Subject: Driverless coil carrier for our plant-service teams

We run coil stores inside our customers' works and build most of our own equipment. We need a laser-guided vehicle with a reach boom that enters the bore of a coil, lifts it off its stand and carries it to the line. We would build 12 a year and want each to cost us at most EUR 240,000, ready to run.

The coils weigh up to 5 t, with the load centre 0.8 m from the carriage face. They have a 508 mm bore, are up to 1.4 m wide and 900 mm across; the stands are no wider than the coils. The lowest stands put the top of the bore 1,350 mm above the floor. The boom needs 1.2 m of reach and 1.5 m of lift, both at 0.1 m/s laden. Travel is 1 m/s.

The halls are dry and dusty, and the coils are oily. Floors slope 3% at most, but a laden vehicle must stay parked on 8%. Joints have lips of 10 mm, and the slab may differ by 20 mm across the vehicle. No wheel may press on it with more than 4 t. Doors are 2.6 m wide and 4.0 m high. The transfer bays take 4.6 m with the boom drawn in, and the vehicle must turn round within 8 m.

A shift is eight hours without charging: twelve coils an hour, 60 m each way. Our chargers give 150 A at 48 V through a two-pole contact, 645 mm above the floor on the vehicle's left. The navigation reflectors are 3.6 m up.

People walk in the same aisles, so ISO 3691-4 applies. If a vehicle dies under load, our field crew must lower the coil and free the vehicle for towing with hand tools. They must also be able to change wheels on site.

## Design

**Why the boom must draw in**

The load case is 5 t at 0.8 m, or 39 kNm at the carriage face, before anything moves. A counterbalanced truck is the obvious layout, but a boom for 1.4 m coils is about 1.8 m long and would always stick out. In a 4.6 m bay that leaves 2.8 m for mast, battery, drives and ballast. I choose a U-shaped chassis instead. The mast rolls 1.2 m between two legs, and the coil travels between them. The vehicle is 4,120 mm long drawn in. Between the heads of the rail bolts the bay is 979 mm wide, so a 900 mm coil has about 40 mm each side.

With the mast out, the load centre is 4,290 mm from the nose, 910 mm past the bogie pivots at 3,380. That is 5 x 0.91 = 4.6 t·m of tipping. I put the empty vehicle at 8 t, its centre about 2.1 m from the nose with the mast out: 8 x 1.28 = 10.2 t·m against it. Both figures are estimates until the first vehicle is weighed.

The mast itself wants to tip too. Its rollers are 1,770 mm apart, and the load hangs 890 mm beyond the pair at the load end. That pair carries about 94 kN and the pair at the nose is lifted with about 24 kN. So the nose rollers run between lower and upper rails 180 mm apart, and the others on 120 mm high leg rails. Each leg rail rests on a welded seat, so its bolts take no shear.

**Four tonnes a wheel, on a poor slab**

At full reach the rear wheels carry 5 x 3,510/2,600 + 8 x 1,320/2,600 = 10.8 t. Two wheels would press with 5.4 t each, which the slab forbids. Four, in two tandem bogies, take 2.7 t each. Both drive wheels hang on one rocker beam across the front. Rocker and bogies make three supports, so all six wheels stay down without springs. The rocker's 1.45° moves each drive wheel 22 mm up or down; a bogie's 3.08° moves each load wheel 9 mm.

I size the rocker for 31 kN a drive wheel, which allows for a heavier vehicle. At the pivot, 31 kN x 0.87 m = 27 kNm gives about 49 MPa, counting only bottom plate and cap. Braking twists the beam as well, so it is a box, shut by a cross web at each end.

**Drive and turning**

For 13 t, rolling at 1.5% and a 3% slope ask 13 x 9.81 x 0.045 = 5.7 kN. Each drive wheel has a 4 kW motor and a 50:1 hub reducer giving 750 Nm, or 3.75 kN at 200 mm radius; the pair gives 7.5 kN.

Fixed drive wheels with castors would be cheaper, but castors swing and scrub under 2.7 t as the vehicle reverses onto a stand. I steer both drive wheels by ±90°. To turn about the middle between the bogies they need 72°, and the nose corner sweeps a 3.43 m radius. The price is some scrubbing of the tandem tyres. Turning a standing wheel takes about 0.8 x 31 kN x 0.12 m/4 = 740 Nm; gearmotor, pinion and slewing ring give 1,150 Nm. The drive's cables drop down the steering axis, where steering only twists them.

**Raising 5 t in a short mast**

A ram directly under the carriage would need 1.5 m of stroke, yet the carriage's anchor plate comes down to 660 mm above the mast's foot. So a 750 mm ram stands beside it and lifts two sheaves, and leaf chains move the carriage twice as far. Payload, carriage and boom weigh about 57 kN. The ram pushes 114 kN on 7,854 mm2, which is 145 bar before losses; the relief opens at 200. Each chain carries 28.5 kN against a 302 kN breaking load. The pump's 25 l/min gives the carriage 0.106 m/s.

The boom is a welded box 160 mm wide and 299 mm deep at its root with its polyurethane strip. Its diagonal of about 340 mm enters a 508 mm bore easily. Bending at the root is 49 kN x 0.76 m = 37 kNm, or 29 MPa. Eight M24 bolts and a shear key hold it. Only the strip's grip would keep an oily coil on the boom, so the plate at its tip stands 20 mm above the strip. The hardest stop on a 3% slope pushes with 5 x 9.81 x 0.17 = 8.3 kN, which bends this 12 mm plate with about 48 MPa.

As there is oil on board, a 63/40 cylinder moves the mast, rated at 15 kN. Slope and rolling ask about 4.5 kN. Hoses and cables reach the mast through a cable chain beside the housing.

**Battery, eyes and crew**

The chargers settle 48 V. A lithium pack would be lighter, but it costs more, and here the mass helps against tipping. A lead battery of 625 Ah weighs 856 kg and sits 2 m ahead of the bogie pivots. It gets its own bay, with a vented lid and a partition toward the switchgear.

The navigation scanner stands on a portal, its window 3,555 to 3,620 mm up. The raised carriage tops out at 3,530, so nothing crosses its view. Five safety scanners look out through a 120 mm slot round the chassis, two of them into the bay. Four stop buttons complete the ring.

For a dead vehicle, the valves have manual overrides, the power pack a hand pump, and all brakes a hand release. The lifting eyes are too high to pull at, so the foot of each wall has a 40 mm hole for a towing bridle, 250 mm above the floor behind the nose doors. To change a drive wheel, the crew jacks the vehicle up, takes out three screws and two dowels, slides the outer fork plate off and undoes the wheel's eight screws. The load axles draw out sideways under the wall.

**Building twelve**

Twelve a year pays for no casting patterns or press tools. The structure is S355 plate, laser-cut and welded, with sawn bar for rails and posts. Only seats and bores that must align are machined after welding. Welded walls wander by millimetres, so each rail is shimmed to a gauge at every bolt. Gearmotors, the wheel motors' rotors and stators, reducers, slewing rings, rollers, cylinders and chains are bought.

The chassis is welded and painted first; the cut edges of walls and decks are broken before paint. Rocker and bogies come up from below and are pinned, then portal, power pack, control panel and battery go in. The mast is assembled apart, lowered in by crane over its stops, and closed in with the upper rails. Boom, covers and scanners come last.

**Check against the brief**

- 5 t at 0.8 m: met in tipping, 4.6 against 10.2 t·m, and at the ram, 145 of 200 bar before losses; stability to be proved by a tilt test. The strength of mast and legs and the fatigue of the welds are not shown, and must be worked out before release.
- Coils and stands: met in size. Docking within 40 mm each side is not shown, and has to be tried with the navigation scanner. The boom's top comes down to 1,284 mm, 66 below the top of the lowest bore; at the strip's edges 55 remain, and 36 over the raised tip plate. A slab that differs by 20 mm across shifts the vehicle's middle by 10; up at the bogies and down at the nose, that lifts the tip by 25 with the mast out. The 11 left are for errors in mast and boom, whose level must be measured, and in docking: 30 mm off the bore's middle would use them up.
- Reach 1.2 m, lift 1.5 m, 0.1 m/s: met in stroke, and in reach, where 25 l/min on 3,117 mm2 give 0.13 m/s. The lift's 0.106 leaves 6% for the pump's leakage under load; if a laden trial shows more, the pump must grow.
- 1 m/s: met; 48 rpm on a 400 mm wheel is 2,390 at the motor, its speed at 4 kW and 16 Nm.
- 3% slope: met in pull, and over a sharp change to 3%. The nose guard reaches 750 mm ahead of the drive wheels, so such a change takes 22 mm; 25 mm off the floor the guard would clear it by under 3, at 35 it clears it by 12. The scanners' slot above allows no more. Missed where two opposite 3% slopes meet sharply: a dip asks 45 mm and a crest 39, so these must be eased. Whether the halls have any, and may be altered, is still to be asked.
- Parking on 8%: missed, for want of reserve. The brakes hold 2 x 23 x 50/0.2 = 11.5 kN against 10.2 kN, or against 11.1 if the vehicle comes to 9.1 t. At full reach the drive wheels carry only 2.2 t and would need a grip of 0.47, so the computer draws the mast in before it parks the vehicle.
- Lips of 10 mm: missed from rest, to be tested rolling. A bogie takes 18, but to climb a sharp lip from rest a drive wheel would need 31 kN x 0.062 m = 1.9 kNm against 1.5 at peak, so the vehicle meets it rolling, and the computer backs it off 0.5 m for a run-up if it was stopped there.
- 20 mm across: met. A slab that tilts opposite ways at nose and tail asks 40, and the rocker takes 2 x 870 x 0.0254 = 44. That needs 15 mm between its cap and the walls; 10 would give only 29. Below 13.6 the 40 are lost, so the gap must be checked on each welded chassis and ground out if short. At full swing the gearmotors stay 22 mm under the tread plates, and the oil hoses 7 mm above the beam.
- 4 t a wheel: met by estimate, 2.7 t, or 3.2 t at the rocker's design load; to be weighed.
- Doors and bay: met; 2,360 wide, 3,635 high, 4,120 long.
- Turning within 8 m: met, 6.9 m.
- Eight hours: to be tested. Travel takes about 0.09 kWh a coil and two lifts 0.08; with the electronics that is 18 kWh a shift, from 24 usable. Twelve coils an hour leave 300 s each: 120 m take 120, four reach strokes 48 and four full lift strokes 60, so turning and docking must fit into 72, which is to be timed.
- Charger and reflectors: met; the contact sits 645 mm up on the left, and 3.6 m lies within the navigation scanner's window.
- Dust and oil: to be tested. The fans blow inward through filters, which keep the halls' dust off the switchgear. At half their 370 m3/h they would still carry off 450 W, a fifth of the vehicle's mean power, with about 7 K; how fast the filters clog is left to the first trials. The raised tip plate is there to stop a coil that slides along the boom. Such a coil hits it harder than a resting one pushes, so this has to be tried with an oiled coil.
- ISO 3691-4: to be assessed with the scanners' fields on the finished vehicle.
- Recovery and wheel changes: to be tried by a field crew. The brakes can be released by hand, and the bridle pulls low at both walls.
- EUR 240,000: not costed; parts and working hours have to be priced first. Lead battery, cut plate, sawn bar and bought drives serve it.

The mass worries me most. The finished vehicle may come nearer 9.1 t than 8; the brakes' margin on 8% then shrinks to 11.5 against 11.1 kN. The brakes must be stronger, with their reserve worked out for 9.1 t and within the hub reducers' 1.5 kNm peak, which allows 30 Nm at the motor; if they grow wider, the terminal boxes 2 mm above them must make room, and the holes for the motor's leads must move with the boxes.

The stronger brakes are not in the model that follows, and hold up its release.

design.py (build123d, millimetres) builds the pieces and their assembly, and ends with product, the parts list, where each made piece names the folder of its shop programs. Its other words: bodies: what moves as one, the first standing still; joins: how the copies of a body hold; joints: a tree, each at 0 in the pose drawn; flexible: thin and springy; stops: copies that meet at the end of a range; couples: gears, screws, belts and cables; rolls: how it runs on the floor; cables: drawn only; order: each copy with the way it comes from, and how far; show: about six seconds of the product at work; along: threaded on before the wire is fixed; carries: the load of its use; yearly: how many are made in a year; spec: the ratings, loads, sizes and flows of such a product; drives: what moves each axis; tools: tool points with their payload. Part 1 of 7:

FILE: design.py
"""Laser-guided reach vehicle with a boom for coils and rolls. x across, y from the nose to the load end, z up."""

import math
from functools import cache

from build123d import *


SIDES, HANDS = (-1, 1), ("left", "right")  # copies are counted in this order
X, Y, Z = Vector(1, 0, 0), Vector(0, 1, 0), Vector(0, 0, 1)
CUT = Mode.SUBTRACT
CLEAR = {3: 3.4, 4: 4.5, 5: 5.5, 6: 6.6, 8: 9, 10: 11, 12: 13.5, 16: 17.5, 18: 18.5, 20: 22, 24: 26}  # ISO 273, medium; close for the M18 switch
PITCH = {3: 0.5, 4: 0.7, 5: 0.8, 6: 1, 8: 1.25, 10: 1.5, 12: 1.75, 16: 2, 18: 1, 20: 2.5, 24: 3, 36: 2, 45: 1.5}  # M18, M36 and M45 are fine
LEAD_IN = 1  # chamfer at the mouth of a reamed hole
AT = {}  # the place of each copy, by piece


def sin(degrees):
    return math.sin(math.radians(degrees))


def cos(degrees):
    return math.cos(math.radians(degrees))


def tan(degrees):
    return math.tan(math.radians(degrees))


# ---------------------------------------------------------------- features


def shape(corners):
    """A face through corners (x, y) or (x, y, radius)."""
    face = Face(Wire.make_polygon([c[:2] for c in corners]))
    for x, y, radius in (c for c in corners if len(c) == 3):
        face = face.fillet_2d(radius, [face.vertices().sort_by_distance((x, y, 0))[0]])
    return face


def outline(*corners, mode=Mode.ADD):
    add(shape(corners), mode=mode)


def symmetric(*corners):
    """An outline from its right half."""
    outline(*corners, *((-c[0], *c[1:]) for c in reversed(corners) if c[0]))


def patch(x0, y0, x1, y1, radius=0, mode=Mode.ADD):
    with Locations(((x0 + x1) / 2, (y0 + y1) / 2)):
        if radius:
            RectangleRounded(abs(x1 - x0), abs(y1 - y0), radius, mode=mode)
        else:
            Rectangle(abs(x1 - x0), abs(y1 - y0), mode=mode)


def window(x0, y0, x1, y1, radius=40):
    patch(x0, y0, x1, y1, radius, CUT)


def holes(d, spots):
    with Locations(*spots):
        Circle(d / 2, mode=CUT)


def ring_of(pcd, count, start=0):
    return [(pcd / 2 * cos(start + 360 * k / count), pcd / 2 * sin(start + 360 * k / count)) for k in range(count)]


def block(x0, x1, y0, y1, z0, z1, mode=Mode.ADD):
    with Locations(((x0 + x1) / 2, (y0 + y1) / 2, (z0 + z1) / 2)):
        Box(abs(x1 - x0), abs(y1 - y0), abs(z1 - z0), mode=mode)


def rod(d, start, way, length, mode=Mode.ADD):
    with Locations(aim(start, way)):
        Cylinder(d / 2, length, align=(Align.CENTER, Align.CENTER, Align.MIN), mode=mode)


def bore(d, start, way, length):
    rod(d, start, way, length, CUT)


def reamed(d, x, y, top):
    """A through hole H7, with its lead-in."""
    with Locations((x, y, top)):
        CounterSinkHole(d / 2, d / 2 + LEAD_IN, counter_sink_angle=90)


def tapped(d, start, way, depth):
    """A blind thread, with the drill's run-out and point."""
    core, deep = d - PITCH[d], depth + 3 * PITCH[d]
    hole = Solid.revolve(section([(0, 0), (d, 0), (d, depth), (core, depth), (core, deep), (0, deep + core / 2 / tan(59))]), 360, Axis.Z)
    add(aim(start, way) * hole, mode=CUT)


def blind_reamed(d, start, way, depth):
    """A blind hole H7, with its lead-in and the drill's point."""
    hole = Solid.revolve(section([(0, 0), (d + 2 * LEAD_IN, 0), (d, LEAD_IN), (d, depth), (0, depth + d / 2 / tan(59))]), 360, Axis.Z)
    add(aim(start, way) * hole, mode=CUT)


def section(profile):
    """The half section of a round piece, from (diameter, z)."""
    return Face(Wire.make_polygon([(d / 2, 0, z) for d, z in profile]))


def sleeve(inside, outside, z0, z1):
    return section([(inside, z0), (outside, z0), (outside, z1), (inside, z1)])


def rims(piece, d):
    """The round edges of one diameter."""
    return [edge for edge in piece.edges().filter_by(GeomType.CIRCLE) if abs(2 * edge.radius - d) < 0.001]


def strip(path, t, radius):
    """The section of a bent sheet in the XZ plane: path is its underside, radius the inside of each bend."""
    ways = [(Vector(*b) - Vector(*a)).normalized() for a, b in zip(path, path[1:])]
    under, over = [], []
    for k, point in enumerate(path):
        a, b = ways[max(k - 1, 0)], ways[min(k, len(ways) - 1)]
        far = Vector(*point) + Z.cross(a + b) * (t / (1 + a.dot(b)))
        up = a.cross(b).Z > 0
        bend = 0 < k < len(ways)
        under.append((*point, radius + t * up) if bend else point)
        over.append((far.X, far.Y, radius + t * (not up)) if bend else (far.X, far.Y))
    return Plane.XZ * shape(under + over[::-1])


def gear(module, teeth, backlash):
    """An involute spur gear of 20 degrees, with a tooth on +x."""
    pitch = module * teeth / 2
    base, tip, root = pitch * cos(20), pitch + module, pitch - 1.25 * module
    involute = lambda r: math.degrees(math.tan(math.acos(min(base / r, 1))) - math.acos(min(base / r, 1)))
    half = lambda r: 90 / teeth - math.degrees(backlash / 2 / pitch) + involute(pitch) - involute(r)
    start = max(base, root)
    radii = [start + (tip - start) * (k / 5) ** 1.5 for k in range(6)]
    spot = lambda r, a: Vector(r * cos(a), r * sin(a))
    edges = []
    for a in (360 * k / teeth for k in range(teeth)):
        for way in SIDES:
            edges.append(Edge.make_spline([spot(r, a + way * half(r)) for r in radii]))
            if root < base:
                edges.append(Edge.make_line(spot(root, a + way * half(root)), spot(base, a + way * half(base))))
        edges.append(Edge.make_three_point_arc(spot(tip, a - half(tip)), spot(tip, a), spot(tip, a + half(tip))))
        edges.append(Edge.make_three_point_arc(spot(root, a + half(root)), spot(root, a + 180 / teeth), spot(root, a + 360 / teeth - half(root))))
    return Face(Wire.combine(edges)[0])


# ---------------------------------------------------------------- places


def aim(point, way):
    """z along way."""
    return Plane(origin=point, z_dir=way).location


def facing(point, way):
    """z along a level way, y up."""
    return Plane(origin=point, x_dir=Z.cross(way), z_dir=way).location


def level(z, t):
    """A level plate drawn for the right side, and turned over for the left."""
    return [Pos(0, 0, z + t) * Rot(0, 180, 0), Pos(0, 0, z)]


def lengthwise(x, t):
    """An upright plate drawn in (y, z), from x outward on both sides."""
    return [facing((-x - t, 0, 0), X), facing((x, 0, 0), X)]


def across(y, t, side=1):
    """An upright plate drawn in (x, z), from y toward the load end."""
    return facing((0, y + t, 0), -Y) if side > 0 else facing((0, y, 0), Y)


def on(places, spots, z=0, turned=False):
    """Copies at spots of each place; turned: their z points the other way."""
    return [place * Pos(*spot, z) * Rot(180 * turned, 0, 0) for place in places for spot in spots]


# ---------------------------------------------------------------- standard parts

CAP_HEAD = {3: (5.5, 2.5), 4: (7, 3), 5: (8.5, 4), 6: (10, 5), 8: (13, 6), 10: (16, 8), 12: (18, 10), 16: (24, 14)}  # ISO 4762: head, key
BUTTON_HEAD = {4: (7.6, 2.2, 2.5), 5: (9.5, 2.75, 3), 6: (10.5, 3.3, 4), 8: (14, 4.4, 5), 10: (17.5, 5.5, 6)}  # ISO 7380: head, height, key
HEXAGON = {6: (10, 4), 10: (16, 6.4), 12: (18, 7.5), 16: (24, 10), 18: (24, 4), 20: (30, 12.5), 24: (36, 15)}  # ISO 4017, and a panel nut M18: flats, height
WASHER = {16: (17, 30, 3), 20: (21, 37, 3), 24: (25, 44, 4)}  # ISO 7089
NUT_H, THIN_NUT_H = 21.5, 12  # M24, ISO 4032 and ISO 4035
SUNK_HEAD = 17.9  # M8, ISO 10642
CIRCLIP = {30: (28.6, 1.5, 3.5), 50: (47, 2, 5.1), 60: (57, 2, 5.8)}  # DIN 471: groove, thickness, width
BORE_CLIP = (80, 83.5, 2.5, 7)  # DIN 472: bore, groove, thickness, width
SHOULDER_D, SHOULDER_HEAD, SHOULDER_THREAD = 16, (24, 11), (12, 18)  # ISO 7379: head and thread, across and long
MOTOR_BEARING, DRUM_SEAT = (25, 52, 15), (50, 90, 28)  # ball bearing 6205; sealed spherical roller bearing 22210
DOWEL_D, DOWEL_L = 10, 40  # ISO 2338; hardened, ISO 8734
DOWEL_ROOM = DOWEL_L / 2 + 2  # depth of the blind hole over a dowel's free end
DOWEL_SLOT = (DOWEL_D + 2, DOWEL_D + 0.04)  # a dowel that clocks a piece stands in a slot that points at the dowel or spigot that locates it


def shank(d, length):
    return [(0, -length), (0.88 * d, -length), (d, 0.06 * d - length), (d, 0)]


def hexagon(flats, z, depth):
    return Solid.extrude(Pos(0, 0, z) * shape(ring_of(flats / cos(30), 6)), (0, 0, depth))


@cache
def make_cap_screw(d, length):
    head, key = CAP_HEAD[d]
    with BuildPart() as screw:
        revolve(section([*shank(d, length), (head, 0), (head, 0.9 * d), (head - 0.2 * d, d), (0, d)]), Axis.Z)
        add(hexagon(key, d, -0.55 * d), mode=CUT)
    return screw.part


@cache
def make_button_screw(d, length):
    head, high, key = BUTTON_HEAD[d]
    with BuildPart() as screw:
        revolve(section([*shank(d, length), (head, 0), (head, 0.15 * high), (0.8 * head, 0.65 * high), (0.5 * head, high), (0, high)]), Axis.Z)
        add(hexagon(key, high, -0.65 * high), mode=CUT)
    return screw.part


@cache
def make_sunk_screw(d, length):
    with BuildPart() as screw:
        revolve(section([*shank(d, length)[:3], (d, (d - SUNK_HEAD) / 2), (SUNK_HEAD, 0), (0, 0)]), Axis.Z)
        add(hexagon(5, 0, -3), mode=CUT)
    return screw.part


@cache
def make_shoulder_screw(length):
    (head, high), (d, long) = SHOULDER_HEAD, SHOULDER_THREAD
    with BuildPart() as screw:  # the shoulder stands on z = 0
        revolve(section([*shank(d, long), (SHOULDER_D, 0), (SHOULDER_D, length), (head, length), (head, length + high - 1), (head - 2, length + high), (0, length + high)]), Axis.Z)
        add(hexagon(8, length + high, -6), mode=CUT)
    return screw.part


@cache
def make_bolt(d, length):
    flats, high = HEXAGON[d]
    with BuildPart() as bolt:
        add(hexagon(flats, 0, high))
        revolve(section([(flats, high), (1.3 * flats, high - 0.09 * flats), (1.3 * flats, high)]), Axis.Z, mode=CUT)
        revolve(section([*shank(d, length), (0, 0)]), Axis.Z)
    return bolt.part


@cache
def make_nut(d, high):
    with BuildPart() as nut:
        add(hexagon(HEXAGON[d][0], 0, high))
        bore(d, (0, 0, 0), Z, high)
    return nut.part


@cache
def make_insert_nut():
    with BuildPart() as nut:  # ISO 7040, M6
        add(make_nut(6, 5.2))
        revolve(section([(6, 5.2), (9.4, 5.2), (8, 7), (6, 7)]), Axis.Z)
    return nut.part


@cache
def make_washer(d):
    inside, outside, t = WASHER[d]
    with BuildPart() as washer:
        revolve(sleeve(inside, outside, 0, t), Axis.Z)
    return washer.part


SHIM, PAD_SHIM = (30, 42, 1), (25, 35, 2)  # DIN 988
WAVE_IN, WAVE_OUT, WAVE_T, WAVE_H, WAVE_FREE = 43.5, 51.6, 0.6, 2.4, 4.8  # for a bearing 6205: 100 N at its fitted height


@cache
def make_shim(inside, outside, t):
    with BuildPart() as shim:
        revolve(sleeve(inside + 0.06, outside, 0, t), Axis.Z)
    return shim.part


@cache
def make_dowel(pull_out=False):
    with BuildPart() as dowel:
        rod(DOWEL_D, (0, 0, 0), Z, DOWEL_L)
        chamfer(rims(dowel, DOWEL_D), 1)
        if pull_out:  # ISO 8735: a thread for the puller
            bore(6, (0, 0, DOWEL_L), -Z, 10)
    return dowel.part


@cache
def make_spring_pin(d, length):
    with BuildPart() as pin:  # ISO 8752, as it sits in its hole
        revolve(sleeve(0.6 * d, d, -length, 0), Axis.Z)
        chamfer(rims(pin, d), 0.1 * d)
        block(-0.06 * d, 0.06 * d, -d, 0, -length, 0, CUT)
    return pin.part


@cache
def make_wave_washer():
    wave = (WAVE_H - WAVE_T) / 2
    rim = lambda d: Edge.make_spline([(d / 2 * cos(a), d / 2 * sin(a), wave + wave * cos(3 * a)) for a in range(0, 360, 10)], periodic=True)
    with BuildPart() as washer:
        extrude(Face.make_surface_from_curves(rim(WAVE_IN), rim(WAVE_OUT)), WAVE_T, dir=Z)
    return washer.part


@cache
def make_circlip(d):
    groove, t, wide = CIRCLIP[d]
    with BuildPart() as clip:
        with BuildSketch():
            Circle(groove / 2 + wide)
            holes(groove, [(0, 0)])
            window(-0.05 * d, 0, 0.05 * d, -d, 0)
            holes(2, [(s * 0.1 * d, -(groove + wide) / 2 * cos(11)) for s in SIDES])
        extrude(amount=t)
    return clip.part


@cache
def make_bore_clip():
    _, groove, t, wide = BORE_CLIP
    with BuildPart() as clip:
        with BuildSketch():
            Circle(groove / 2)
            holes(groove - 2 * wide, [(0, 0)])
            window(-12, 0, 12, -groove, 0)
            holes(3, ring_of(groove - wide - 1, 1, 245) + ring_of(groove - wide - 1, 1, 295))
        extrude(amount=t)
    return clip.part


@cache
def make_grommet(hole, inside, panel):
    with BuildPart() as grommet:  # the panel lies under z = 0; the lower lip is pushed through it
        rod(hole + 5, (0, 0, 0), Z, 2)
        rod(hole + 1.8, (0, 0, -panel), -Z, 2)
        fillet(grommet.edges(), 0.8)
        rod(hole, (0, 0, 0), -Z, panel)
        bore(inside, (0, 0, 2), -Z, panel + 4)
        fillet(rims(grommet, inside), 0.4)
    return grommet.part


@cache
def make_bearing_ring(inside, outside, wide, outer):
    """One ring of a sealed bearing; the outer one carries the seals."""
    split = inside + 0.32 * (outside - inside)
    with BuildPart() as ring:
        revolve(sleeve(split + 0.1, outside, 0, wide) if outer else sleeve(inside, split, 0, wide), Axis.Z)
        chamfer(rims(ring, outside if outer else inside), 0.6)
        with Locations((0, 0, wide / 2)):
            Torus(split / 2, 2 + 0.05 * outer, mode=CUT if outer else Mode.ADD)
    return ring.part


@cache
def make_standoff(d, high, stud):
    with BuildPart() as standoff:
        add(hexagon(CAP_HEAD[d][0], 0, high))
        rod(d, (0, 0, 0), -Z, stud)
        bore(d, (0, 0, high), -Z, 0.75 * high)
    return standoff.part


SWITCH_D, SWITCH_L, SWITCH_PLUG = 18, 55, 15  # M18 x 1 barrel, M12 plug


@cache
def make_barrel_sensor():
    """Its face is at z = 0 and looks down."""
    with BuildPart() as sensor:
        rod(SWITCH_D, (0, 0, 0), Z, SWITCH_L)
        rod(12, (0, 0, SWITCH_L), Z, SWITCH_PLUG)
    return sensor.part


# ================================================================ chassis

LENGTH, HALF = 3880, 1180
CORNER_Y, NOSE_ANGLE = 370, 16
TIP_Y = CORNER_Y - HALF * tan(NOSE_ANGLE)
SEAM_Y = 500  # where the nose plates meet the side plates of ledge and guard
GUARD_Z, GUARD_T, LEDGE_T = 35, 15, 20
LOW_Z, MID_Z, DECK_Z = 170, 480, 865  # undersides of the lower ledge, middle ledge and deck
SLOT_Z, SKIRT_Z, BOX_Z, DECK_TOP = GUARD_Z + GUARD_T, LOW_Z + LEDGE_T, MID_Z + LEDGE_T, DECK_Z + LEDGE_T
SLOT_H, SKIRT_H = LOW_Z - SLOT_Z, MID_Z - SKIRT_Z
WALL_IN, WALL_T, WALL_TOP, WALL_END, WALL_FOOT_Y = 565, 25, 1495, 2250, 260
WALL_OUT = WALL_IN + WALL_T
EYE_R, EYE_D, EYE_Z = 50, 40, 1450  # lifting eyes
TOW_EYE = (WALL_FOOT_Y + EYE_R, SKIRT_Z + 60)  # in the foot of each wall, behind the nose doors
SIDE_IN, SIDE_T, BOX_FRONT, BOX_END = 1140, 15, 440, 3860
SIDE_OUT = SIDE_IN + SIDE_T
RIB_T = 12
GUSSET_Y, GUSSET_T = 1620, 15
UPPER_RIBS, LOWER_RIBS = (GUSSET_Y, 2400, 3380), (1200, 3000)
DRIVE_X, DRIVE_Y, BOGIE_Y = 870, 780, 3380
AXLE_WAY = 215  # the ledge is open this far each side of a bogie, so that its axles draw out under the wall
WELL_IN, WELL_OUT, WELL_END = 600, 1120, 1160  # the drive units' well
FORK_GAP, FORK_T, PIVOT_D, SLEEVE_D, WELD_GAP = 240, 25, 70, 90, 0.4  # the plates that carry a pivot pin
ROCKER_Z, ROCKER_ROOM, BOGIE_Z = 610, 710, 320
ROCKER_FRONT, ROCKER_BACK = DRIVE_Y - FORK_GAP / 2, DRIVE_Y + FORK_GAP / 2
KEEPER_HOLES = [(-30, 50), (30, 50)]  # about a pivot pin
BAY_Y, BAY_TOP, BATTERY_Z = 1820, 1150, 372
CYLINDER_Y, CYLINDER_Z, EYE_W, LUG_T, CLEVIS_D = 425, 290, 35, 20, 30  # reach cylinder's rear pin
EYE_GAP = EYE_W + 2 * SHIM[2] + 0.3  # the shims are chosen to suit the welded lugs
RAIL_ROWS, RAIL_BOLTS = (1235, 1465), [225 + 220 * k for k in range(10)]
TRACK_Y, TRACK_END, TRACK_TOP, TRACK_H, TRACK_BOLT_Z = 2050, 3600, 925, 120, 845
TRACK_BOLTS, TRACK_SEAT = [2125 + 200 * k for k in range(8)], 30
POST_IN, POST_W, POST_Y, POST_D = 610, 70, 555, 140  # portal posts
POST_BOLTS = [(POST_Y + y, z) for y in (-35, 35) for z in (950, 1100)]
TRAY_BRACKETS, TRAY_BOLT_Z = (305, 880, 1300), 1392
BASKET_Y, BASKET_W, BASKET_SCREWS = 1430, 100, (970, 1160)
HARNESS, HARNESS_R, TRIM_T = (465, 715, 615, 840), 20, 3  # the cables' window in each wall
SKIRT_POSTS = [(-1150, 392), (0, 60), (1150, 392)]
SCANNER_Y, SCANNER_X = 2200, 1032  # backs of the side scanners
TAIL_SCANNER, TAIL_TURN = (660, 3780), 45  # those at the load end are turned inward, and watch the bay between the legs too
NOSE_SCANNER_Y, SCANNER_HOLES, SCANNER_CABLE = 250, [(-60, 90), (60, 90)], 40
LEDGE_BUSH, PLATE_BUSH = 24, 16  # holes for rubber bushes
LEDGE_CABLES = [(0, NOSE_SCANNER_Y - SCANNER_CABLE), (SCANNER_X + SCANNER_CABLE, SCANNER_Y), (TAIL_SCANNER[0] - SCANNER_CABLE * sin(TAIL_TURN), TAIL_SCANNER[1] + SCANNER_CABLE * cos(TAIL_TURN))]
PACK_FEET = [(x, y) for x in (-330, 330) for y in (400, 560)]
PANEL_FEET = [(x, y) for x in (-415, 415) for y in (175, 875)]
TREAD_T, PAD, PAD_H, PAD_PITCH, PAD_X = 5, (36, 30), 3, (55, 48), 635  # the tread plates and the tops of their raised pads
TREAD_TOP = DECK_TOP + TREAD_T + PAD_H
HOIST, HOIST_ROOM = (660, 3100), 45  # a bare patch on each deck; its thread M24 takes a hoist ring, so that a crane lifts all four corners
TREAD_SCREWS = [(PAD_X + PAD_PITCH[0] * i, PAD_PITCH[1] * j) for i, first in ((0, 5), (9, 10)) for j in (first, 20, 32, 36, 47, 58, 68, 79)]
SENSOR_STAND, STAND_SCREWS = (1105, 2400), [(-25, 35), (25, 35)]
EYE_CABLE = (PAD_X + 7 * PAD_PITCH[0], 53 * PAD_PITCH[1])  # the deck sensor's cable comes up through the left deck
STOP_X, STOP_BACK, STOP_HANGERS = 1050, 62, [(-20, -28), (20, -28)]  # stop buttons, behind the deck's slanted edge
STOP_HIGH, STOP_SCREWS, STOP_CABLE = 789, [(-24, 0), (24, 0)], (1000, 705)
TAIL_STOP = (STOP_CABLE[0], STOP_HIGH)  # two more stop buttons at the legs' ends
LAMP_X, LAMP_Z, LAMP_HOLES = 1085, 660, [(-42, 0), (42, 0)]
RECESS = (1725, 655, 2055, 790)
CHARGE_Y, CHARGE_Z, CHARGE_GUIDES = 2975, 645, (548, 742)
CHARGE_HOLES, GUIDE_HOLES, CHARGE_POLES = [(-82, 0), (82, 0)], [(-110, 0), (110, 0)], [(0, -28), (0, 28)]
SCREEN_Y, SCREEN_T = 80, 10  # the bulkheads behind the louvres
LOUVRE_SCREWS = [[(x, z) for x in (-520, 520) for z in rows] for rows in ((573, 823), (935, 1135))]
FAN_AT, FAN_HOLES, FILTER_HOLES = [(-230, 1030), (230, 1030)], ring_of(148.5, 4, 45), [(-68, 0), (68, 0)]  # 120 mm fans
SPOT_Z, SPOT_HOLES = 1289, [(-34, -34), (34, 34)]
WINDER_HOLES, REACH_WINDER, WINDER_CABLE, HOME_SWITCH = [(-48, 0), (48, 0)], (220, 450), (400, 520), (-385, 1130)
POWER_Z = 1085  # the height of the battery connector and of the isolator
ISOLATOR_Y, ISOLATOR_HOLES, ISOLATOR_SHAFT = 745, [(-62, -35), (62, 35)], 22  # on the right wall, its handle outside
CONNECTOR_X, CONNECTOR_W, CONNECTOR_H, CONNECTOR_HOLES = -500, 100, 50, [(0, -40), (0, 40)]  # on the left, a lead's length from the isolator


def stop_place(side):
    """The back of a stop button's box, under the deck."""
    out = Vector(side * CORNER_Y, WALL_OUT - HALF).normalized()
    edge = Vector(side * STOP_X, CORNER_Y * (STOP_X - WALL_OUT) / (HALF - WALL_OUT), DECK_Z)
    return facing(edge - out * STOP_BACK, out)


@cache
def make_wall(side):
    with BuildPart() as wall:
        with BuildSketch():
            outline((0, BOX_Z), (WALL_FOOT_Y, BOX_Z), (WALL_FOOT_Y, SKIRT_Z), (ROCKER_FRONT, SKIRT_Z), (ROCKER_FRONT, ROCKER_ROOM), (ROCKER_BACK, ROCKER_ROOM),
                    (ROCKER_BACK, SKIRT_Z), (BOX_END, SKIRT_Z), (BOX_END, TREAD_TOP), (WALL_END + 65, TREAD_TOP, 20), (WALL_END, 1190, 200), (WALL_END, WALL_TOP, 10),
                    (125, WALL_TOP, 15), (100, EYE_Z + 25, 15), (75, EYE_Z + EYE_R, 25), (0, EYE_Z + EYE_R, EYE_R))
            holes(EYE_D, [(EYE_R, EYE_Z), TOW_EYE])
            window(*HARNESS, HARNESS_R)
            holes(CLEAR[20], [(y, z) for y in RAIL_BOLTS for z in RAIL_ROWS])
            holes(20, [(y, TRACK_BOLT_Z) for y in TRACK_BOLTS])
            holes(CLEAR[16], POST_BOLTS)
            if side < 0:
                holes(10, [(y, TRAY_BOLT_Z) for y in TRAY_BRACKETS])
                holes(6, [(BASKET_Y, z) for z in BASKET_SCREWS])
            else:
                holes(6, [(ISOLATOR_Y - y, POWER_Z + z) for y, z in ISOLATOR_HOLES])
                holes(ISOLATOR_SHAFT + 3, [(ISOLATOR_Y, POWER_Z)])
        extrude(amount=WALL_T)
    return wall.part


@cache
def make_edge_trim():
    y0, z0, y1, z1 = HARNESS
    with BuildPart() as trim:  # lines the cables' window
        for start, deep, over in ((-2, 2, 0.9), (0, WALL_T, 0), (WALL_T, 2, 0.9)):
            with BuildSketch(Plane.XY.offset(start)):
                patch(y0 - over, z0 - over, y1 + over, z1 + over, HARNESS_R + over)
                window(y0 + TRIM_T, z0 + TRIM_T, y1 - TRIM_T, z1 - TRIM_T, HARNESS_R - TRIM_T)
            extrude(amount=deep)
    return trim.part


@cache
def make_nose_ledge():
    with BuildPart() as ledge:
        with BuildSketch():
            symmetric((0, TIP_Y, 60), (HALF, CORNER_Y, 30), (HALF, SEAM_Y), (WELL_IN, SEAM_Y, 20), (WELL_IN, ROCKER_FRONT))
            for s in SIDES:
                window(s * 120, 345, s * 500, 605)
            holes(LEDGE_BUSH, LEDGE_CABLES[:1])
            holes(DOOR_PIN, [(x, y) for x, y, _ in (pin.position for pin in AT["Door pin"]) if y < SEAM_Y])
            holes(CLEAR[12], SKIRT_POSTS)
        extrude(amount=LEDGE_T)
    return ledge.part


@cache
def make_side_ledge():
    with BuildPart() as ledge:
        with BuildSketch():
            outline((WELL_OUT, SEAM_Y), (HALF, SEAM_Y), (HALF, LENGTH, 20), (WALL_IN, LENGTH, 10), (WALL_IN, ROCKER_BACK), (WELL_IN, ROCKER_BACK), (WELL_IN, WELL_END, 20), (WELL_OUT, WELL_END, 40))
            window(630, LOWER_RIBS[0] + 50, 990, LOWER_RIBS[1] - 40)
            window(DRIVE_X - 180, BOGIE_Y - 350, DRIVE_X + 180, BOGIE_Y + 350)  # the bogie's well
            window(WALL_IN - 10, BOGIE_Y - AXLE_WAY, DRIVE_X, BOGIE_Y + AXLE_WAY, 0)
            holes(LEDGE_BUSH, LEDGE_CABLES[1:])
            holes(DOOR_PIN, [(x, y) for x, y, _ in (pin.position for pin in AT["Door pin"]) if y > SEAM_Y and x > 0])
        extrude(amount=LEDGE_T)
    return ledge.part


@cache
def make_nose_shelf():
    with BuildPart() as shelf:
        with BuildSketch():
            symmetric((WALL_OUT, 0), (HALF, CORNER_Y, 30), (HALF, BOX_FRONT), (WALL_OUT, BOX_FRONT), (WALL_OUT, WALL_FOOT_Y), (WALL_IN, WALL_FOOT_Y), (WALL_IN, ROCKER_FRONT - FORK_T))
            window(-260, 140, 260, 580)  # air and hoses
            holes(CLEAR[12], SKIRT_POSTS)
            holes(CLEAR[10], PACK_FEET)
        extrude(amount=LEDGE_T)
    return shelf.part


@cache
def make_leg_ledge():
    with BuildPart() as ledge:
        with BuildSketch():
            outline((WALL_OUT, BOX_FRONT), (HALF, BOX_FRONT), (HALF, LENGTH, 20), (WALL_OUT, LENGTH), (WALL_OUT, WELL_END), (WELL_OUT, WELL_END, 40), (WELL_OUT, SEAM_Y, 40), (WALL_OUT, SEAM_Y))
            for y0, y1 in ((1250, 1580), (1680, 1990), (2060, 2360), (2450, 2660), (2730, 2960)):  # the bars between them brace the leg against twist
                window(620, y0, 1110, y1)
        extrude(amount=LEDGE_T)
    return ledge.part


@cache
def make_deck():
    with BuildPart() as deck:
        with BuildSketch():
            outline((WALL_OUT, 0), (HALF, CORNER_Y, 30), (HALF, LENGTH, 20), (WALL_OUT, LENGTH))
            window(WALL_IN, POST_Y - POST_D / 2 - 1, POST_IN + POST_W + 1, POST_Y + POST_D / 2 + 1, 5)
            window(WALL_IN, BASKET_Y - BASKET_W / 2, WALL_OUT + 50, BASKET_Y + BASKET_W / 2, 5)
            for y0, y1 in ((640, 1570), (1680, 2310), (2470, 3330), (3440, 3800)):  # hatches, closed by the tread plates
                window(710, y0, 1070, y1)
            holes(8, TREAD_SCREWS)
            holes(24, [HOIST])
            holes(10, [(SENSOR_STAND[0] + x, SENSOR_STAND[1] - y) for x, y in STAND_SCREWS])
            holes(6, [tuple((stop_place(1) * Pos(x, 0, z)).position)[:2] for x, z in STOP_HANGERS])
        extrude(amount=LEDGE_T)
    return deck.part


@cache
def make_nose_guard():
    with BuildPart() as guard:
        with BuildSketch():
            symmetric((0, TIP_Y, 60), (HALF, CORNER_Y, 30), (HALF, SEAM_Y), (1000, SEAM_Y), (150, 330, 100))
            holes(24, SKIRT_POSTS)  # for the key of the posts' lower screws
        extrude(amount=GUARD_T)
    return guard.part


@cache
def make_side_guard():
    with BuildPart() as guard:
        with BuildSketch():
            outline((WELL_OUT, SEAM_Y), (HALF, SEAM_Y), (HALF, LENGTH, 20), (WALL_IN, LENGTH, 10), (WALL_IN, BOGIE_Y + 300, 10), (TAIL_SCANNER[0], BOGIE_Y + 300, 20), (TAIL_SCANNER[0] + 60, BOGIE_Y + 360, 20),
                    (1005, BOGIE_Y + 360, 20), (1005, WELL_END, 20), (WELL_OUT, WELL_END, 40))
        extrude(amount=GUARD_T)
    return guard.part


@cache
def make_side_plate(side):
    with BuildPart() as plate:
        with BuildSketch():
            patch(BOX_FRONT, BOX_Z, BOX_END, DECK_Z)
            if side < 0:
                window(*RECESS, 5)
                holes(6, [(CHARGE_Y + y, CHARGE_Z + z) for y, z in CHARGE_HOLES] + [(CHARGE_Y + y, z) for y, _ in GUIDE_HOLES for z in CHARGE_GUIDES])
                holes(26, [(CHARGE_Y + y, CHARGE_Z + z) for y, z in CHARGE_POLES])
        extrude(amount=SIDE_T)
    return plate.part


@cache
def make_end_plate(front):
    with BuildPart() as plate:
        with BuildSketch():
            patch(WALL_OUT, BOX_Z, SIDE_IN, DECK_Z)
            holes(4, [(LAMP_X + x, LAMP_Z + z) for x, z in LAMP_HOLES])
            holes(13, [(LAMP_X, LAMP_Z)])
            holes(PLATE_BUSH, [STOP_CABLE])
            if not front:
                holes(CLEAR[4], [(TAIL_STOP[0] + x, TAIL_STOP[1] + z) for x, z in STOP_SCREWS])
        extrude(amount=RIB_T)
    return plate.part


@cache
def make_upper_bulkhead():
    with BuildPart() as bulkhead:
        with BuildSketch():
            patch(WALL_OUT, BOX_Z, SIDE_IN, DECK_Z)
            window(WALL_OUT + 30, BOX_Z + 50, SIDE_IN - 40, DECK_Z - 25, 25)
        extrude(amount=RIB_T)
    return bulkhead.part


@cache
def make_lower_bulkhead(closed):
    with BuildPart() as bulkhead:
        with BuildSketch():
            patch(WALL_OUT, SKIRT_Z, SIDE_IN, MID_Z)
            if not closed:
                window(DRIVE_X - 90, SKIRT_Z + 50, DRIVE_X + 90, MID_Z - 50)
                holes(70, [(660, 410)])
        extrude(amount=RIB_T)
    return bulkhead.part


@cache
def make_bogie_hanger():
    with BuildPart() as hanger:
        with BuildSketch():
            y0, y1, top = LOWER_RIBS[1] + RIB_T - BOGIE_Y, BOX_END - RIB_T - BOGIE_Y, MID_Z - BOGIE_Z
            outline((y0, top), (y0, 20), (-90, -90, 80), (90, -90, 80), (y1, 20), (y1, top))
            holes(10, KEEPER_HOLES)
            holes(SLEEVE_D + WELD_GAP, [(0, 0)])
        extrude(amount=FORK_T)
    return hanger.part


CYLINDER_WAY = (-55, CYLINDER_Z - 55, 135, CYLINDER_Z + 55)


@cache
def make_rocker_bulkhead():
    with BuildPart() as bulkhead:
        with BuildSketch():
            patch(-WALL_IN, SKIRT_Z, WALL_IN, DECK_Z)
            window(*CYLINDER_WAY, 30)
            for s in SIDES:
                window(s * 180, BOX_Z + 50, s * 500, DECK_Z - 60)
                window(s * 200, SKIRT_Z + 50, s * 500, BATTERY_Z - 40)
            holes(10, [(x, ROCKER_Z + z) for x, z in KEEPER_HOLES])
            holes(SLEEVE_D + WELD_GAP, [(0, ROCKER_Z)])
        extrude(amount=FORK_T)
    return bulkhead.part


@cache
def make_pin_sleeve():
    with BuildPart() as ring:
        revolve(sleeve(PIVOT_D, SLEEVE_D, 0, FORK_T), Axis.Z)
        chamfer(rims(ring, PIVOT_D), LEAD_IN)
    return ring.part


@cache
def make_bay_bulkhead():
    with BuildPart() as bulkhead:
        with BuildSketch():
            patch(-WALL_IN, SKIRT_Z, WALL_IN, BAY_TOP)
            window(*CYLINDER_WAY, 30)
            holes(5, [(REACH_WINDER[0] + x, REACH_WINDER[1] + z) for x, z in WINDER_HOLES])
            holes(PLATE_BUSH, [WINDER_CABLE])
            holes(SWITCH_D, [HOME_SWITCH])
        extrude(amount=RIB_T)
    return bulkhead.part


@cache
def make_battery_floor():
    with BuildPart() as floor:
        with BuildSketch():
            patch(-WALL_IN, ROCKER_BACK + FORK_T, WALL_IN, BAY_Y)
            window(-240, 1080, 240, 1670)
            for s in SIDES:
                window(s * 400, 990, s * 520, 1340)
                window(s * 400, 1410, s * 520, 1760)
        extrude(amount=RIB_T)
    return floor.part


SHELF_END = ROCKER_BACK + FORK_T  # the battery's bay begins here
BATTERY_W, BATTERY_L, BATTERY_H, BATTERY_PLAY = 630, 830, 627, 2  # DIN 43531
BATTERY_Y = (SHELF_END + BAY_Y) / 2
SIDE_RAMP, END_RAMP = (55, 50, 200), (BAY_Y - BATTERY_Y - BATTERY_L / 2 - BATTERY_PLAY, 330, 490)  # width, foot and top of the ramp


@cache
def make_battery_guide(wide, foot, top):
    with BuildPart() as guide:  # the ramps reach out as far as the bay's opening: the ends are led in first, then the sides
        with BuildSketch():
            outline((0, 0), (wide, 0), (wide, top), (wide - 2, top), (0, foot))
        extrude(amount=RIB_T)
    return guide.part


@cache
def make_cylinder_lug(high):
    with BuildPart() as lug:
        with BuildSketch():
            symmetric((45, -high), (36, 36, 30))
        extrude(amount=LUG_T)
        reamed(CLEVIS_D, 0, 0, LUG_T)
    return lug.part


@cache
def make_panel_shelf():
    with BuildPart() as shelf:
        with BuildSketch():
            patch(-WALL_IN, 0, WALL_IN, SHELF_END)
            window(-380, 140, 380, 590)
            window(-380, 700, 380, 860)
            for s in SIDES:
                window(s * 425, 330, s * 545, 620, 15)  # cables
            holes(6, PANEL_FEET)
        extrude(amount=LEDGE_T)
    return shelf.part


@cache
def make_lower_screen():
    with BuildPart() as screen:
        with BuildSketch():
            symmetric((WALL_IN, DECK_Z), (WALL_IN, BOX_Z), (480, BOX_Z), (480, DECK_Z - 30, 10))
            holes(6, LOUVRE_SCREWS[0])
        extrude(amount=SCREEN_T)
    return screen.part


@cache
def make_upper_screen():
    with BuildPart() as screen:
        with BuildSketch():
            patch(-WALL_IN, DECK_TOP, WALL_IN, SPOT_Z + 60)
            holes(116, FAN_AT)
            holes(4, [(x + u, z + v) for x, z in FAN_AT for u, v in FAN_HOLES + FILTER_HOLES] + [(x, SPOT_Z + z) for x, z in SPOT_HOLES])
            holes(14, [(0, SPOT_Z)])
            holes(6, LOUVRE_SCREWS[1])
        extrude(amount=SCREEN_T)
    return screen.part


COVER_Z, COVER_RISE, COVER_ANGLE, COVER_SLOPE = 1197, 178, 54, 195
NOSE_COVER = ([(0, 0), (COVER_RISE, 0), (COVER_RISE + COVER_SLOPE * cos(COVER_ANGLE), COVER_SLOPE * sin(COVER_ANGLE))], 6, 14)
COVER_SCREWS = on([Pos(COVER_RISE, 0, 0) * Rot(0, -COVER_ANGLE, 0)], [(COVER_SLOPE - 12, s * 33) for s in SIDES], turned=True)


@cache
def make_nose_cover():
    with BuildPart() as cover:
        extrude(strip(*NOSE_COVER), WALL_IN, both=True)
        with BuildSketch():
            patch(SPOT_Z - COVER_Z - 48, -48, SPOT_Z - COVER_Z + 48, 48, 3)
        extrude(amount=NOSE_COVER[1], mode=CUT)
        with Locations(*COVER_SCREWS):
            Cylinder(2.5, 4 * NOSE_COVER[1], mode=CUT)
    return cover.part


@cache
def make_wall_gusset():
    with BuildPart() as gusset:
        with BuildSketch():
            outline((WALL_OUT, DECK_TOP), (835, DECK_TOP), (835, 1030), (WALL_OUT + 15, WALL_TOP), (WALL_OUT, WALL_TOP))
        extrude(amount=GUSSET_T)
    return gusset.part


# Three lids that bear a fitter
# The panel's two come out between the trolley plates wherever the mast stands; with the mast run 400 out the battery is hoisted straight up.
LID_T, LID_LEDGE_T, LID_CABLE, LID_FRONT, LID_SEAM, LID_END = 4, 10, 115, 145, SHELF_END + 5, BAY_Y + RIB_T
LID_Z, PANEL_LID_X, BATTERY_LID_X, LID_RIM = BAY_TOP + LID_LEDGE_T, 475, 380, 20
PANEL_OPENING, BATTERY_OPENING = PANEL_LID_X - 15, BATTERY_LID_X - LID_RIM
PANEL_LID_SCREWS = [(s * PANEL_LID_X, y) for y in (250, 760) for s in SIDES]
BATTERY_LID_SCREWS = [(s * BATTERY_LID_X, y) for y in (1000, 1740) for s in SIDES]
PARTITION_T, PARTITION_CABLES = 10, [HOME_SWITCH, (WINDER_CABLE[0], 1000)]


@cache
def make_lid_ledge():
    with BuildPart() as ledge:
        with BuildSketch():
            outline((PANEL_OPENING, LID_FRONT + LID_RIM), (WALL_IN, LID_FRONT + LID_RIM), (WALL_IN, LID_END), (BATTERY_OPENING, LID_END), (BATTERY_OPENING, SHELF_END), (PANEL_OPENING, SHELF_END))
            holes(8, (PANEL_LID_SCREWS + BATTERY_LID_SCREWS)[1::2])
        extrude(amount=LID_LEDGE_T)
    return ledge.part


@cache
def make_front_ledge():
    with BuildPart() as ledge:  # the spot lamp's cable passes here, and ties no lid down
        with BuildSketch():
            patch(-WALL_IN, SCREEN_Y + SCREEN_T, WALL_IN, LID_FRONT + LID_RIM)
            holes(PLATE_BUSH, [(0, LID_CABLE)])
        extrude(amount=LID_LEDGE_T)
    return ledge.part


@cache
def make_partition():
    with BuildPart() as partition:  # keeps the battery's gas from the switchgear, and carries the panel's lids
        with BuildSketch():
            symmetric((WALL_IN, DECK_TOP), (WALL_IN, BAY_TOP), (PANEL_OPENING, BAY_TOP), (PANEL_OPENING, LID_Z))
            with Locations((CONNECTOR_X, POWER_Z)):
                Rectangle(CONNECTOR_W + 1, CONNECTOR_H + 1, mode=CUT)
            holes(6, [(CONNECTOR_X + x, POWER_Z + z) for x, z in CONNECTOR_HOLES])
            holes(PLATE_BUSH, PARTITION_CABLES)
        extrude(amount=PARTITION_T)
    return partition.part


@cache
def make_panel_lid():
    with BuildPart() as lid:
        with BuildSketch():
            patch(0.5, LID_FRONT, PANEL_LID_X + LID_RIM, LID_SEAM - 1, 5)
            holes(CLEAR[8], PANEL_LID_SCREWS[1::2])
        extrude(amount=LID_T)
    return lid.part


@cache
def make_battery_lid():
    with BuildPart() as lid:
        with BuildSketch():
            patch(-BATTERY_LID_X - LID_RIM, LID_SEAM, BATTERY_LID_X + LID_RIM, LID_END, 10)
            holes(CLEAR[8], BATTERY_LID_SCREWS)
            with Locations((0, BATTERY_Y)), GridLocations(230, 45, 3, 16):  # the battery's vents, 1100 cm2, lie along the span
                SlotOverall(200, 12, mode=CUT)
        extrude(amount=LID_T)
    return lid.part


RECESS_DEEP, RECESS_T = 110, 4
RECESS_L, RECESS_H = RECESS[2] - RECESS[0] + 2 * RECESS_T, RECESS[3] - RECESS[1]
RECESS_BACK = ([(-RECESS_L / 2, RECESS_DEEP), (-RECESS_L / 2, 0), (RECESS_L / 2, 0), (RECESS_L / 2, RECESS_DEEP)], RECESS_T, 4)
TEST_POINTS, KEY_Z = [(-115, 5), (-70, 5), (-25, 5)], 55
RESET_AT, PENDANT_AT = (45, 5), (110, 5)


@cache
def make_recess_back():
    with BuildPart() as back:
        extrude(strip(*RECESS_BACK), RECESS_H / 2, both=True)
        for x, y in TEST_POINTS:
            bore(CLEAR[10], (x, y, 0), Z, RECESS_T)
        for x, y in (RESET_AT, PENDANT_AT):
            bore(CLEAR[SWITCH_D], (x, y, 0), Z, RECESS_T)
        bore(CLEAR[SWITCH_D], (-RECESS_L / 2, 0, KEY_Z), X, RECESS_T)
    return back.part


@cache
def make_recess_lid():
    with BuildPart() as lid:
        with BuildSketch():
            patch(-RECESS_L / 2 - 6, -6, RECESS_L / 2 + 6, RECESS_DEEP)
        extrude(amount=RECESS_T)
    return lid.part


WEB_W, SIDE_WEB = 220, (1460, 2420)


@cache
def make_scanner_web(x0, x1):
    with BuildPart() as web:
        with BuildSketch():
            patch(x0, 0, x1, SLOT_H)
            holes(6, SCANNER_HOLES)
        extrude(amount=RIB_T)
    return web.part


SLOT_GUSSET_T, SLOT_GUSSET_L, SLOT_GUSSET_KNEE = 10, 130, (25, 18, 25)


@cache
def make_slot_gusset():
    with BuildPart() as gusset:  # scooped out under the scanner's window, so that the beam sweeps 200 degrees, back to the black webs
        with BuildSketch():
            outline((0, 0), (SLOT_GUSSET_L, 0), (SLOT_GUSSET_L, 5), SLOT_GUSSET_KNEE, (12, SLOT_H), (0, SLOT_H))
        extrude(amount=SLOT_GUSSET_T)
    return gusset.part


# The black webs of the scanner slot
SKIN_X, SKIN_T, BLIND_H, BLIND_ROWS, WEB_POST = 1160, 2, 116, (-35, 35), 30
NOSE_BLIND_L, NOSE_BLIND_ANGLE, TAIL_BLIND_L, TAIL_BLIND_ANGLE = 1045, 8.5, 1430, 4.5
CORNER_BLIND_Y, CORNER_BLIND_L, CORNER_BLIND_TAIL, CORNER_BLIND_ANGLE = 415, 485, 545, 6.5
CORNER_BLIND = ([(0, 0), (CORNER_BLIND_L, 0), (CORNER_BLIND_L + CORNER_BLIND_TAIL * cos(CORNER_BLIND_ANGLE), CORNER_BLIND_TAIL * sin(CORNER_BLIND_ANGLE))], SKIN_T, 2)
NOSE_BLIND_POSTS, TAIL_BLIND_POSTS = (60, NOSE_BLIND_L - 50), (40, TAIL_BLIND_L / 2, TAIL_BLIND_L - 60)
CORNER_BLIND_POSTS = [Pos(40, 0, 0), Pos(CORNER_BLIND_L - 40, 0, 0), Pos(CORNER_BLIND_L, 0, 0) * Rot(0, -CORNER_BLIND_ANGLE, 0) * Pos(CORNER_BLIND_TAIL - 50, 0, 0)]


def blind_place(side, x, y, way, inward):
    return Plane((side * x, y, SLOT_Z + SLOT_H / 2), x_dir=(side * way[0], way[1], 0), z_dir=(side * inward[0], inward[1], 0)).location

@cache
def make_flat_blind(length, posts):
    with BuildPart() as blind:
        with BuildSketch():
            patch(0, -BLIND_H / 2, length, BLIND_H / 2, 2)
            holes(CLEAR[6], [(x, y) for x in posts for y in BLIND_ROWS])
        extrude(amount=SKIN_T)
    return blind.part


@cache
def make_corner_blind():
    with BuildPart() as blind:
        extrude(strip(*CORNER_BLIND), BLIND_H / 2, both=True)
        with Locations(*on(CORNER_BLIND_POSTS, [(0, y) for y in BLIND_ROWS])):
            Cylinder(CLEAR[6] / 2, 4 * SKIN_T, mode=CUT)
    return blind.part


@cache
def make_web_post():
    with BuildPart() as post:
        block(-WEB_POST / 2, WEB_POST / 2, -SLOT_H / 2, SLOT_H / 2, 0, WEB_POST)
        for y in BLIND_ROWS:
            bore(6, (0, y, 0), Z, WEB_POST)
    return post.part


# The skirt doors: length, and the latches' distance from the ends
DOOR_T, DOOR_GAP, DOOR_RETURN, DOOR_SEAMS, LATCH_Z = 3, 4, 18, (415, 1625, 2775, 3863), 365
DOOR_H, LATCH_Y = SKIRT_H - 2 * DOOR_GAP, LATCH_Z - SKIRT_Z - DOOR_GAP
DOORS = {name: (y1 - y0 - 6, 255) for name, y0, y1 in zip(("Front door", "Middle door", "Rear door"), DOOR_SEAMS, DOOR_SEAMS[1:])} | {"Nose door": (1146, 160)}
NOSE_DOOR_MIDDLE, STAY_W, STAY_T, SKIRT_POST_D = 606, 40, 12, 40
POST_SHIM = (13, 37, 3)
SKIRT_POST_L = SKIRT_H - POST_SHIM[2]
LATCH_STUD = 16
DOOR_PIN, DOOR_PIN_L, DOOR_PIN_PROUD, DOOR_PIN_GAP = 6, 24, 7, 0.5  # an unlatched door stands between these pins and its stays, and is lifted over them


def door_section(name):
    half = DOORS[name][0] / 2
    return [(-half, DOOR_RETURN), (-half, 0), (half, 0), (half, DOOR_RETURN)], DOOR_T, 3


def latches(name):
    length, inset = DOORS[name]
    return [(s * (length / 2 - inset), LATCH_Y) for s in SIDES]


@cache
def make_door(name):
    with BuildPart() as door:
        extrude(strip(*door_section(name)), DOOR_H, dir=Y)
        for x, y in latches(name):
            bore(CLEAR[8], (x, y, 0), Z, DOOR_T)
    return door.part


@cache
def make_door_stay():
    with BuildPart() as stay:
        block(-STAY_W / 2, STAY_W / 2, SKIRT_Z - LATCH_Z, MID_Z - LATCH_Z, 0, STAY_T)
        bore(8, (0, 0, 0), Z, STAY_T)
    return stay.part


@cache
def make_door_latch():
    with BuildPart() as latch:
        with BuildSketch():
            RectangleRounded(30, 78, 4)
        extrude(amount=5)
        chamfer(latch.edges().group_by(Axis.Z)[-1], 1)
        block(-10, 10, -32, -12, 3, 5, CUT)
        rod(8, (0, 0, 0), -Z, LATCH_STUD)
    return latch.part


@cache
def make_skirt_post():
    with BuildPart() as post:
        rod(SKIRT_POST_D, (0, 0, 0), Z, SKIRT_POST_L)
        tapped(12, (0, 0, 0), Z, 24)
        tapped(12, (0, 0, SKIRT_POST_L), -Z, 24)
    return post.part


TREAD_RIM, TREAD_SPLIT, PAD_RIM = 8, GUSSET_Y + 20, 10
TREADS = {f"{hand.title()} {end} tread": (side, end == "front") for end in ("front", "rear") for side, hand in zip(SIDES, HANDS)}


def tread_plan(side, front):
    """A tread plate's blank, its notches, its holes (diameter, x, y) and the middles of its pads, all for the right side."""
    x0, x1, slope = WALL_OUT + 4, HALF - TREAD_RIM, CORNER_Y / (HALF - WALL_OUT)
    y0, y1 = (14, TREAD_SPLIT - 1) if front else (TREAD_SPLIT + 1, LENGTH - TREAD_RIM)
    edge = lambda x: y0 + (x - x0) * slope * front
    if front:
        notches = [(WALL_IN, POST_Y - POST_D / 2 - 4, POST_IN + POST_W + 4, POST_Y + POST_D / 2 + 4), (WALL_IN, GUSSET_Y - 8, 843, y1 + 10)]
    else:
        notches = [(HOIST[0] - HOIST_ROOM, HOIST[1] - HOIST_ROOM, HOIST[0] + HOIST_ROOM, HOIST[1] + HOIST_ROOM)]
    if side < 0:
        notches += [(WALL_IN, BASKET_Y - BASKET_W / 2 - 4, WALL_OUT + 56, BASKET_Y + BASKET_W / 2 + 4)] if front else [(SENSOR_STAND[0] - 62, SENSOR_STAND[1] - 62, HALF + 10, SENSOR_STAND[1] + 62)]
    bores = [(CLEAR[8], x, y) for x, y in TREAD_SCREWS if y0 < y < y1] + [(PLATE_BUSH, *EYE_CABLE)] * (side < 0 and not front)
    u, v = (size / 2 + PAD_H + PAD_RIM for size in PAD)
    pads = [(x, y) for x in range(PAD_X, x1 - int(u), PAD_PITCH[0]) for y in range(0, LENGTH, PAD_PITCH[1])
            if edge(x + u) + v < y < y1 - v and all((x, y) != spot[1:] for spot in bores) and not any(a - u < x < c + u and b - v < y < d + v for a, b, c, d in notches)]
    return [(x0, y0), (x1, edge(x1)), (x1, y1), (x0, y1)], notches, bores, pads


@cache
def make_tread(side, front):
    blank, notches, bores, pads = tread_plan(side, front)
    pad = Solid.make_loft([Wire.make_rect(PAD[0] + 2 * PAD_H, PAD[1] + 2 * PAD_H), Pos(0, 0, PAD_H) * Wire.make_rect(*PAD)], True)
    with BuildPart() as tread:  # closes the deck's hatches
        with BuildSketch():
            outline(*((side * x, y) for x, y in blank[::side]))
            for x0, y0, x1, y1 in notches:
                window(side * x0, y0, side * x1, y1, 0)
            for d, x, y in bores:
                holes(d, [(side * x, y)])
        extrude(amount=TREAD_T)
        for z, mode in ((TREAD_T, Mode.ADD), (0, CUT)):  # the pads are embossed from below
            with Locations(*((side * x, y, z) for x, y in pads)):
                add(pad, clean=False, mode=mode)
    return tread.part


# The louvres: lowest slat, slats, and the frame's lower and upper edge
LOUVRES = {"Lower": (548, 7, BOX_Z + 12, DECK_Z - 4), "Upper": (910, 6, DECK_TOP + 4, COVER_Z - 8)}
SLAT_PITCH, SLAT_L, SLAT_W, SLAT_T, SLAT_TILT, SLAT_Y = 50, 1100, 25, 10, 20, 22
LOUVRE_T, CARRIERS = 4, (-450, 0, 450)


@cache
def make_louvre_frame(which):
    z0, z1 = LOUVRES[which][2:]
    with BuildPart() as frame:
        with BuildSketch():
            patch(-WALL_IN + 20, z0, WALL_IN - 20, z1, 5)
            for x0, x1 in zip(CARRIERS, CARRIERS[1:]):
                window(x0 + 10, z0 + 12, x1 - 10, z1 - 12, 5)
            holes(CLEAR[6], LOUVRE_SCREWS[which == "Upper"])
        extrude(amount=LOUVRE_T)
    return frame.part


@cache
def make_slat_carrier(which):
    first, count, _, top = LOUVRES[which]
    dy, dz, back = SLAT_W / 2 * sin(SLAT_TILT), SLAT_W / 2 * cos(SLAT_TILT), SCREEN_Y - LOUVRE_T
    seats = [(SLAT_Y + s * dy, first + SLAT_PITCH * k + s * dz) for k in range(count) for s in SIDES]
    with BuildPart() as carrier:
        with BuildSketch():
            outline(*seats, (back, seats[-1][1]), (back, seats[0][1]))
            with Locations(*(Pos(SLAT_Y, z) * Rot(0, 0, 90 - SLAT_TILT) for z in range(first, top - SLAT_W, SLAT_PITCH))):  # a lug over each slat but the top one of the lower louvre
                patch(SLAT_W / 2 + 0.3, -8, SLAT_W / 2 + 7, SLAT_T, 2)
        extrude(amount=LOUVRE_T)
    return carrier.part


@cache
def make_slat():
    with BuildPart() as slat:
        block(-SLAT_L / 2, SLAT_L / 2, -SLAT_W / 2, SLAT_W / 2, 0, SLAT_T)
    return slat.part


# The reach track. After welding, each rail is shimmed at every bolt to a gauge across the bay; the upper rails are set within their bolts' play, on a gauge bar of 180.
RAIL_W, RAIL_H, RAIL_Y, RAIL_SHIM, RAIL_SHIM_L = 60, 50, 165, 3, 80
RAIL_IN = WALL_IN - RAIL_SHIM - RAIL_W
RAIL_X = RAIL_IN + RAIL_W / 2
ROLLER_D, ROLLER_W, JOURNAL_D = 179, 43, 60
REACH, TAIL_ROLLER_Y, FOOT_ROLLER_Y = 1200, 430, 2200
BUFFER, BUFFER_STUD, STOP_BLOCK, STOP_BLOCK_H, STOP_FACE, STOP_HEEL = 50, 28, 60, 178, 100, 25
STOP_BOLTS, STOP_DOWELS = [(0, 0), (0, 78)], [(s * 18, 56) for s in SIDES]  # the screw under the buffer bears the tipping, the dowels the thrust
STOP_OFFSET = ROLLER_D / 2 + BUFFER + STOP_FACE
REACH_STOPS = (TAIL_ROLLER_Y - STOP_OFFSET, TAIL_ROLLER_Y + REACH + STOP_OFFSET)
RAIL_TOP = RAIL_ROWS[0] + RAIL_H / 2


@cache
def make_rail(lower):
    with BuildPart() as rail:
        block(-RAIL_W / 2, RAIL_W / 2, RAIL_Y, WALL_END, -RAIL_H / 2, RAIL_H / 2)
        for y in RAIL_BOLTS:
            bore(20, (-RAIL_W / 2, y, 0), X, RAIL_W)
        for stop, way in zip(REACH_STOPS, (1, -1)) if lower else ():
            for x, y in STOP_BOLTS:
                bore(CLEAR[16], (x, stop + way * y, -RAIL_H / 2), Z, RAIL_H)
            for x, y in STOP_DOWELS:
                blind_reamed(DOWEL_D, (x, stop + way * y, RAIL_H / 2), -Z, DOWEL_L / 2)
    return rail.part


@cache
def make_leg_rail():
    with BuildPart() as rail:
        block(-RAIL_W / 2, RAIL_W / 2, TRACK_Y, TRACK_END, TRACK_TOP - TRACK_H, TRACK_TOP)
        for y in TRACK_BOLTS:
            bore(CLEAR[20], (-RAIL_W / 2, y, TRACK_BOLT_Z), X, RAIL_W)
    return rail.part
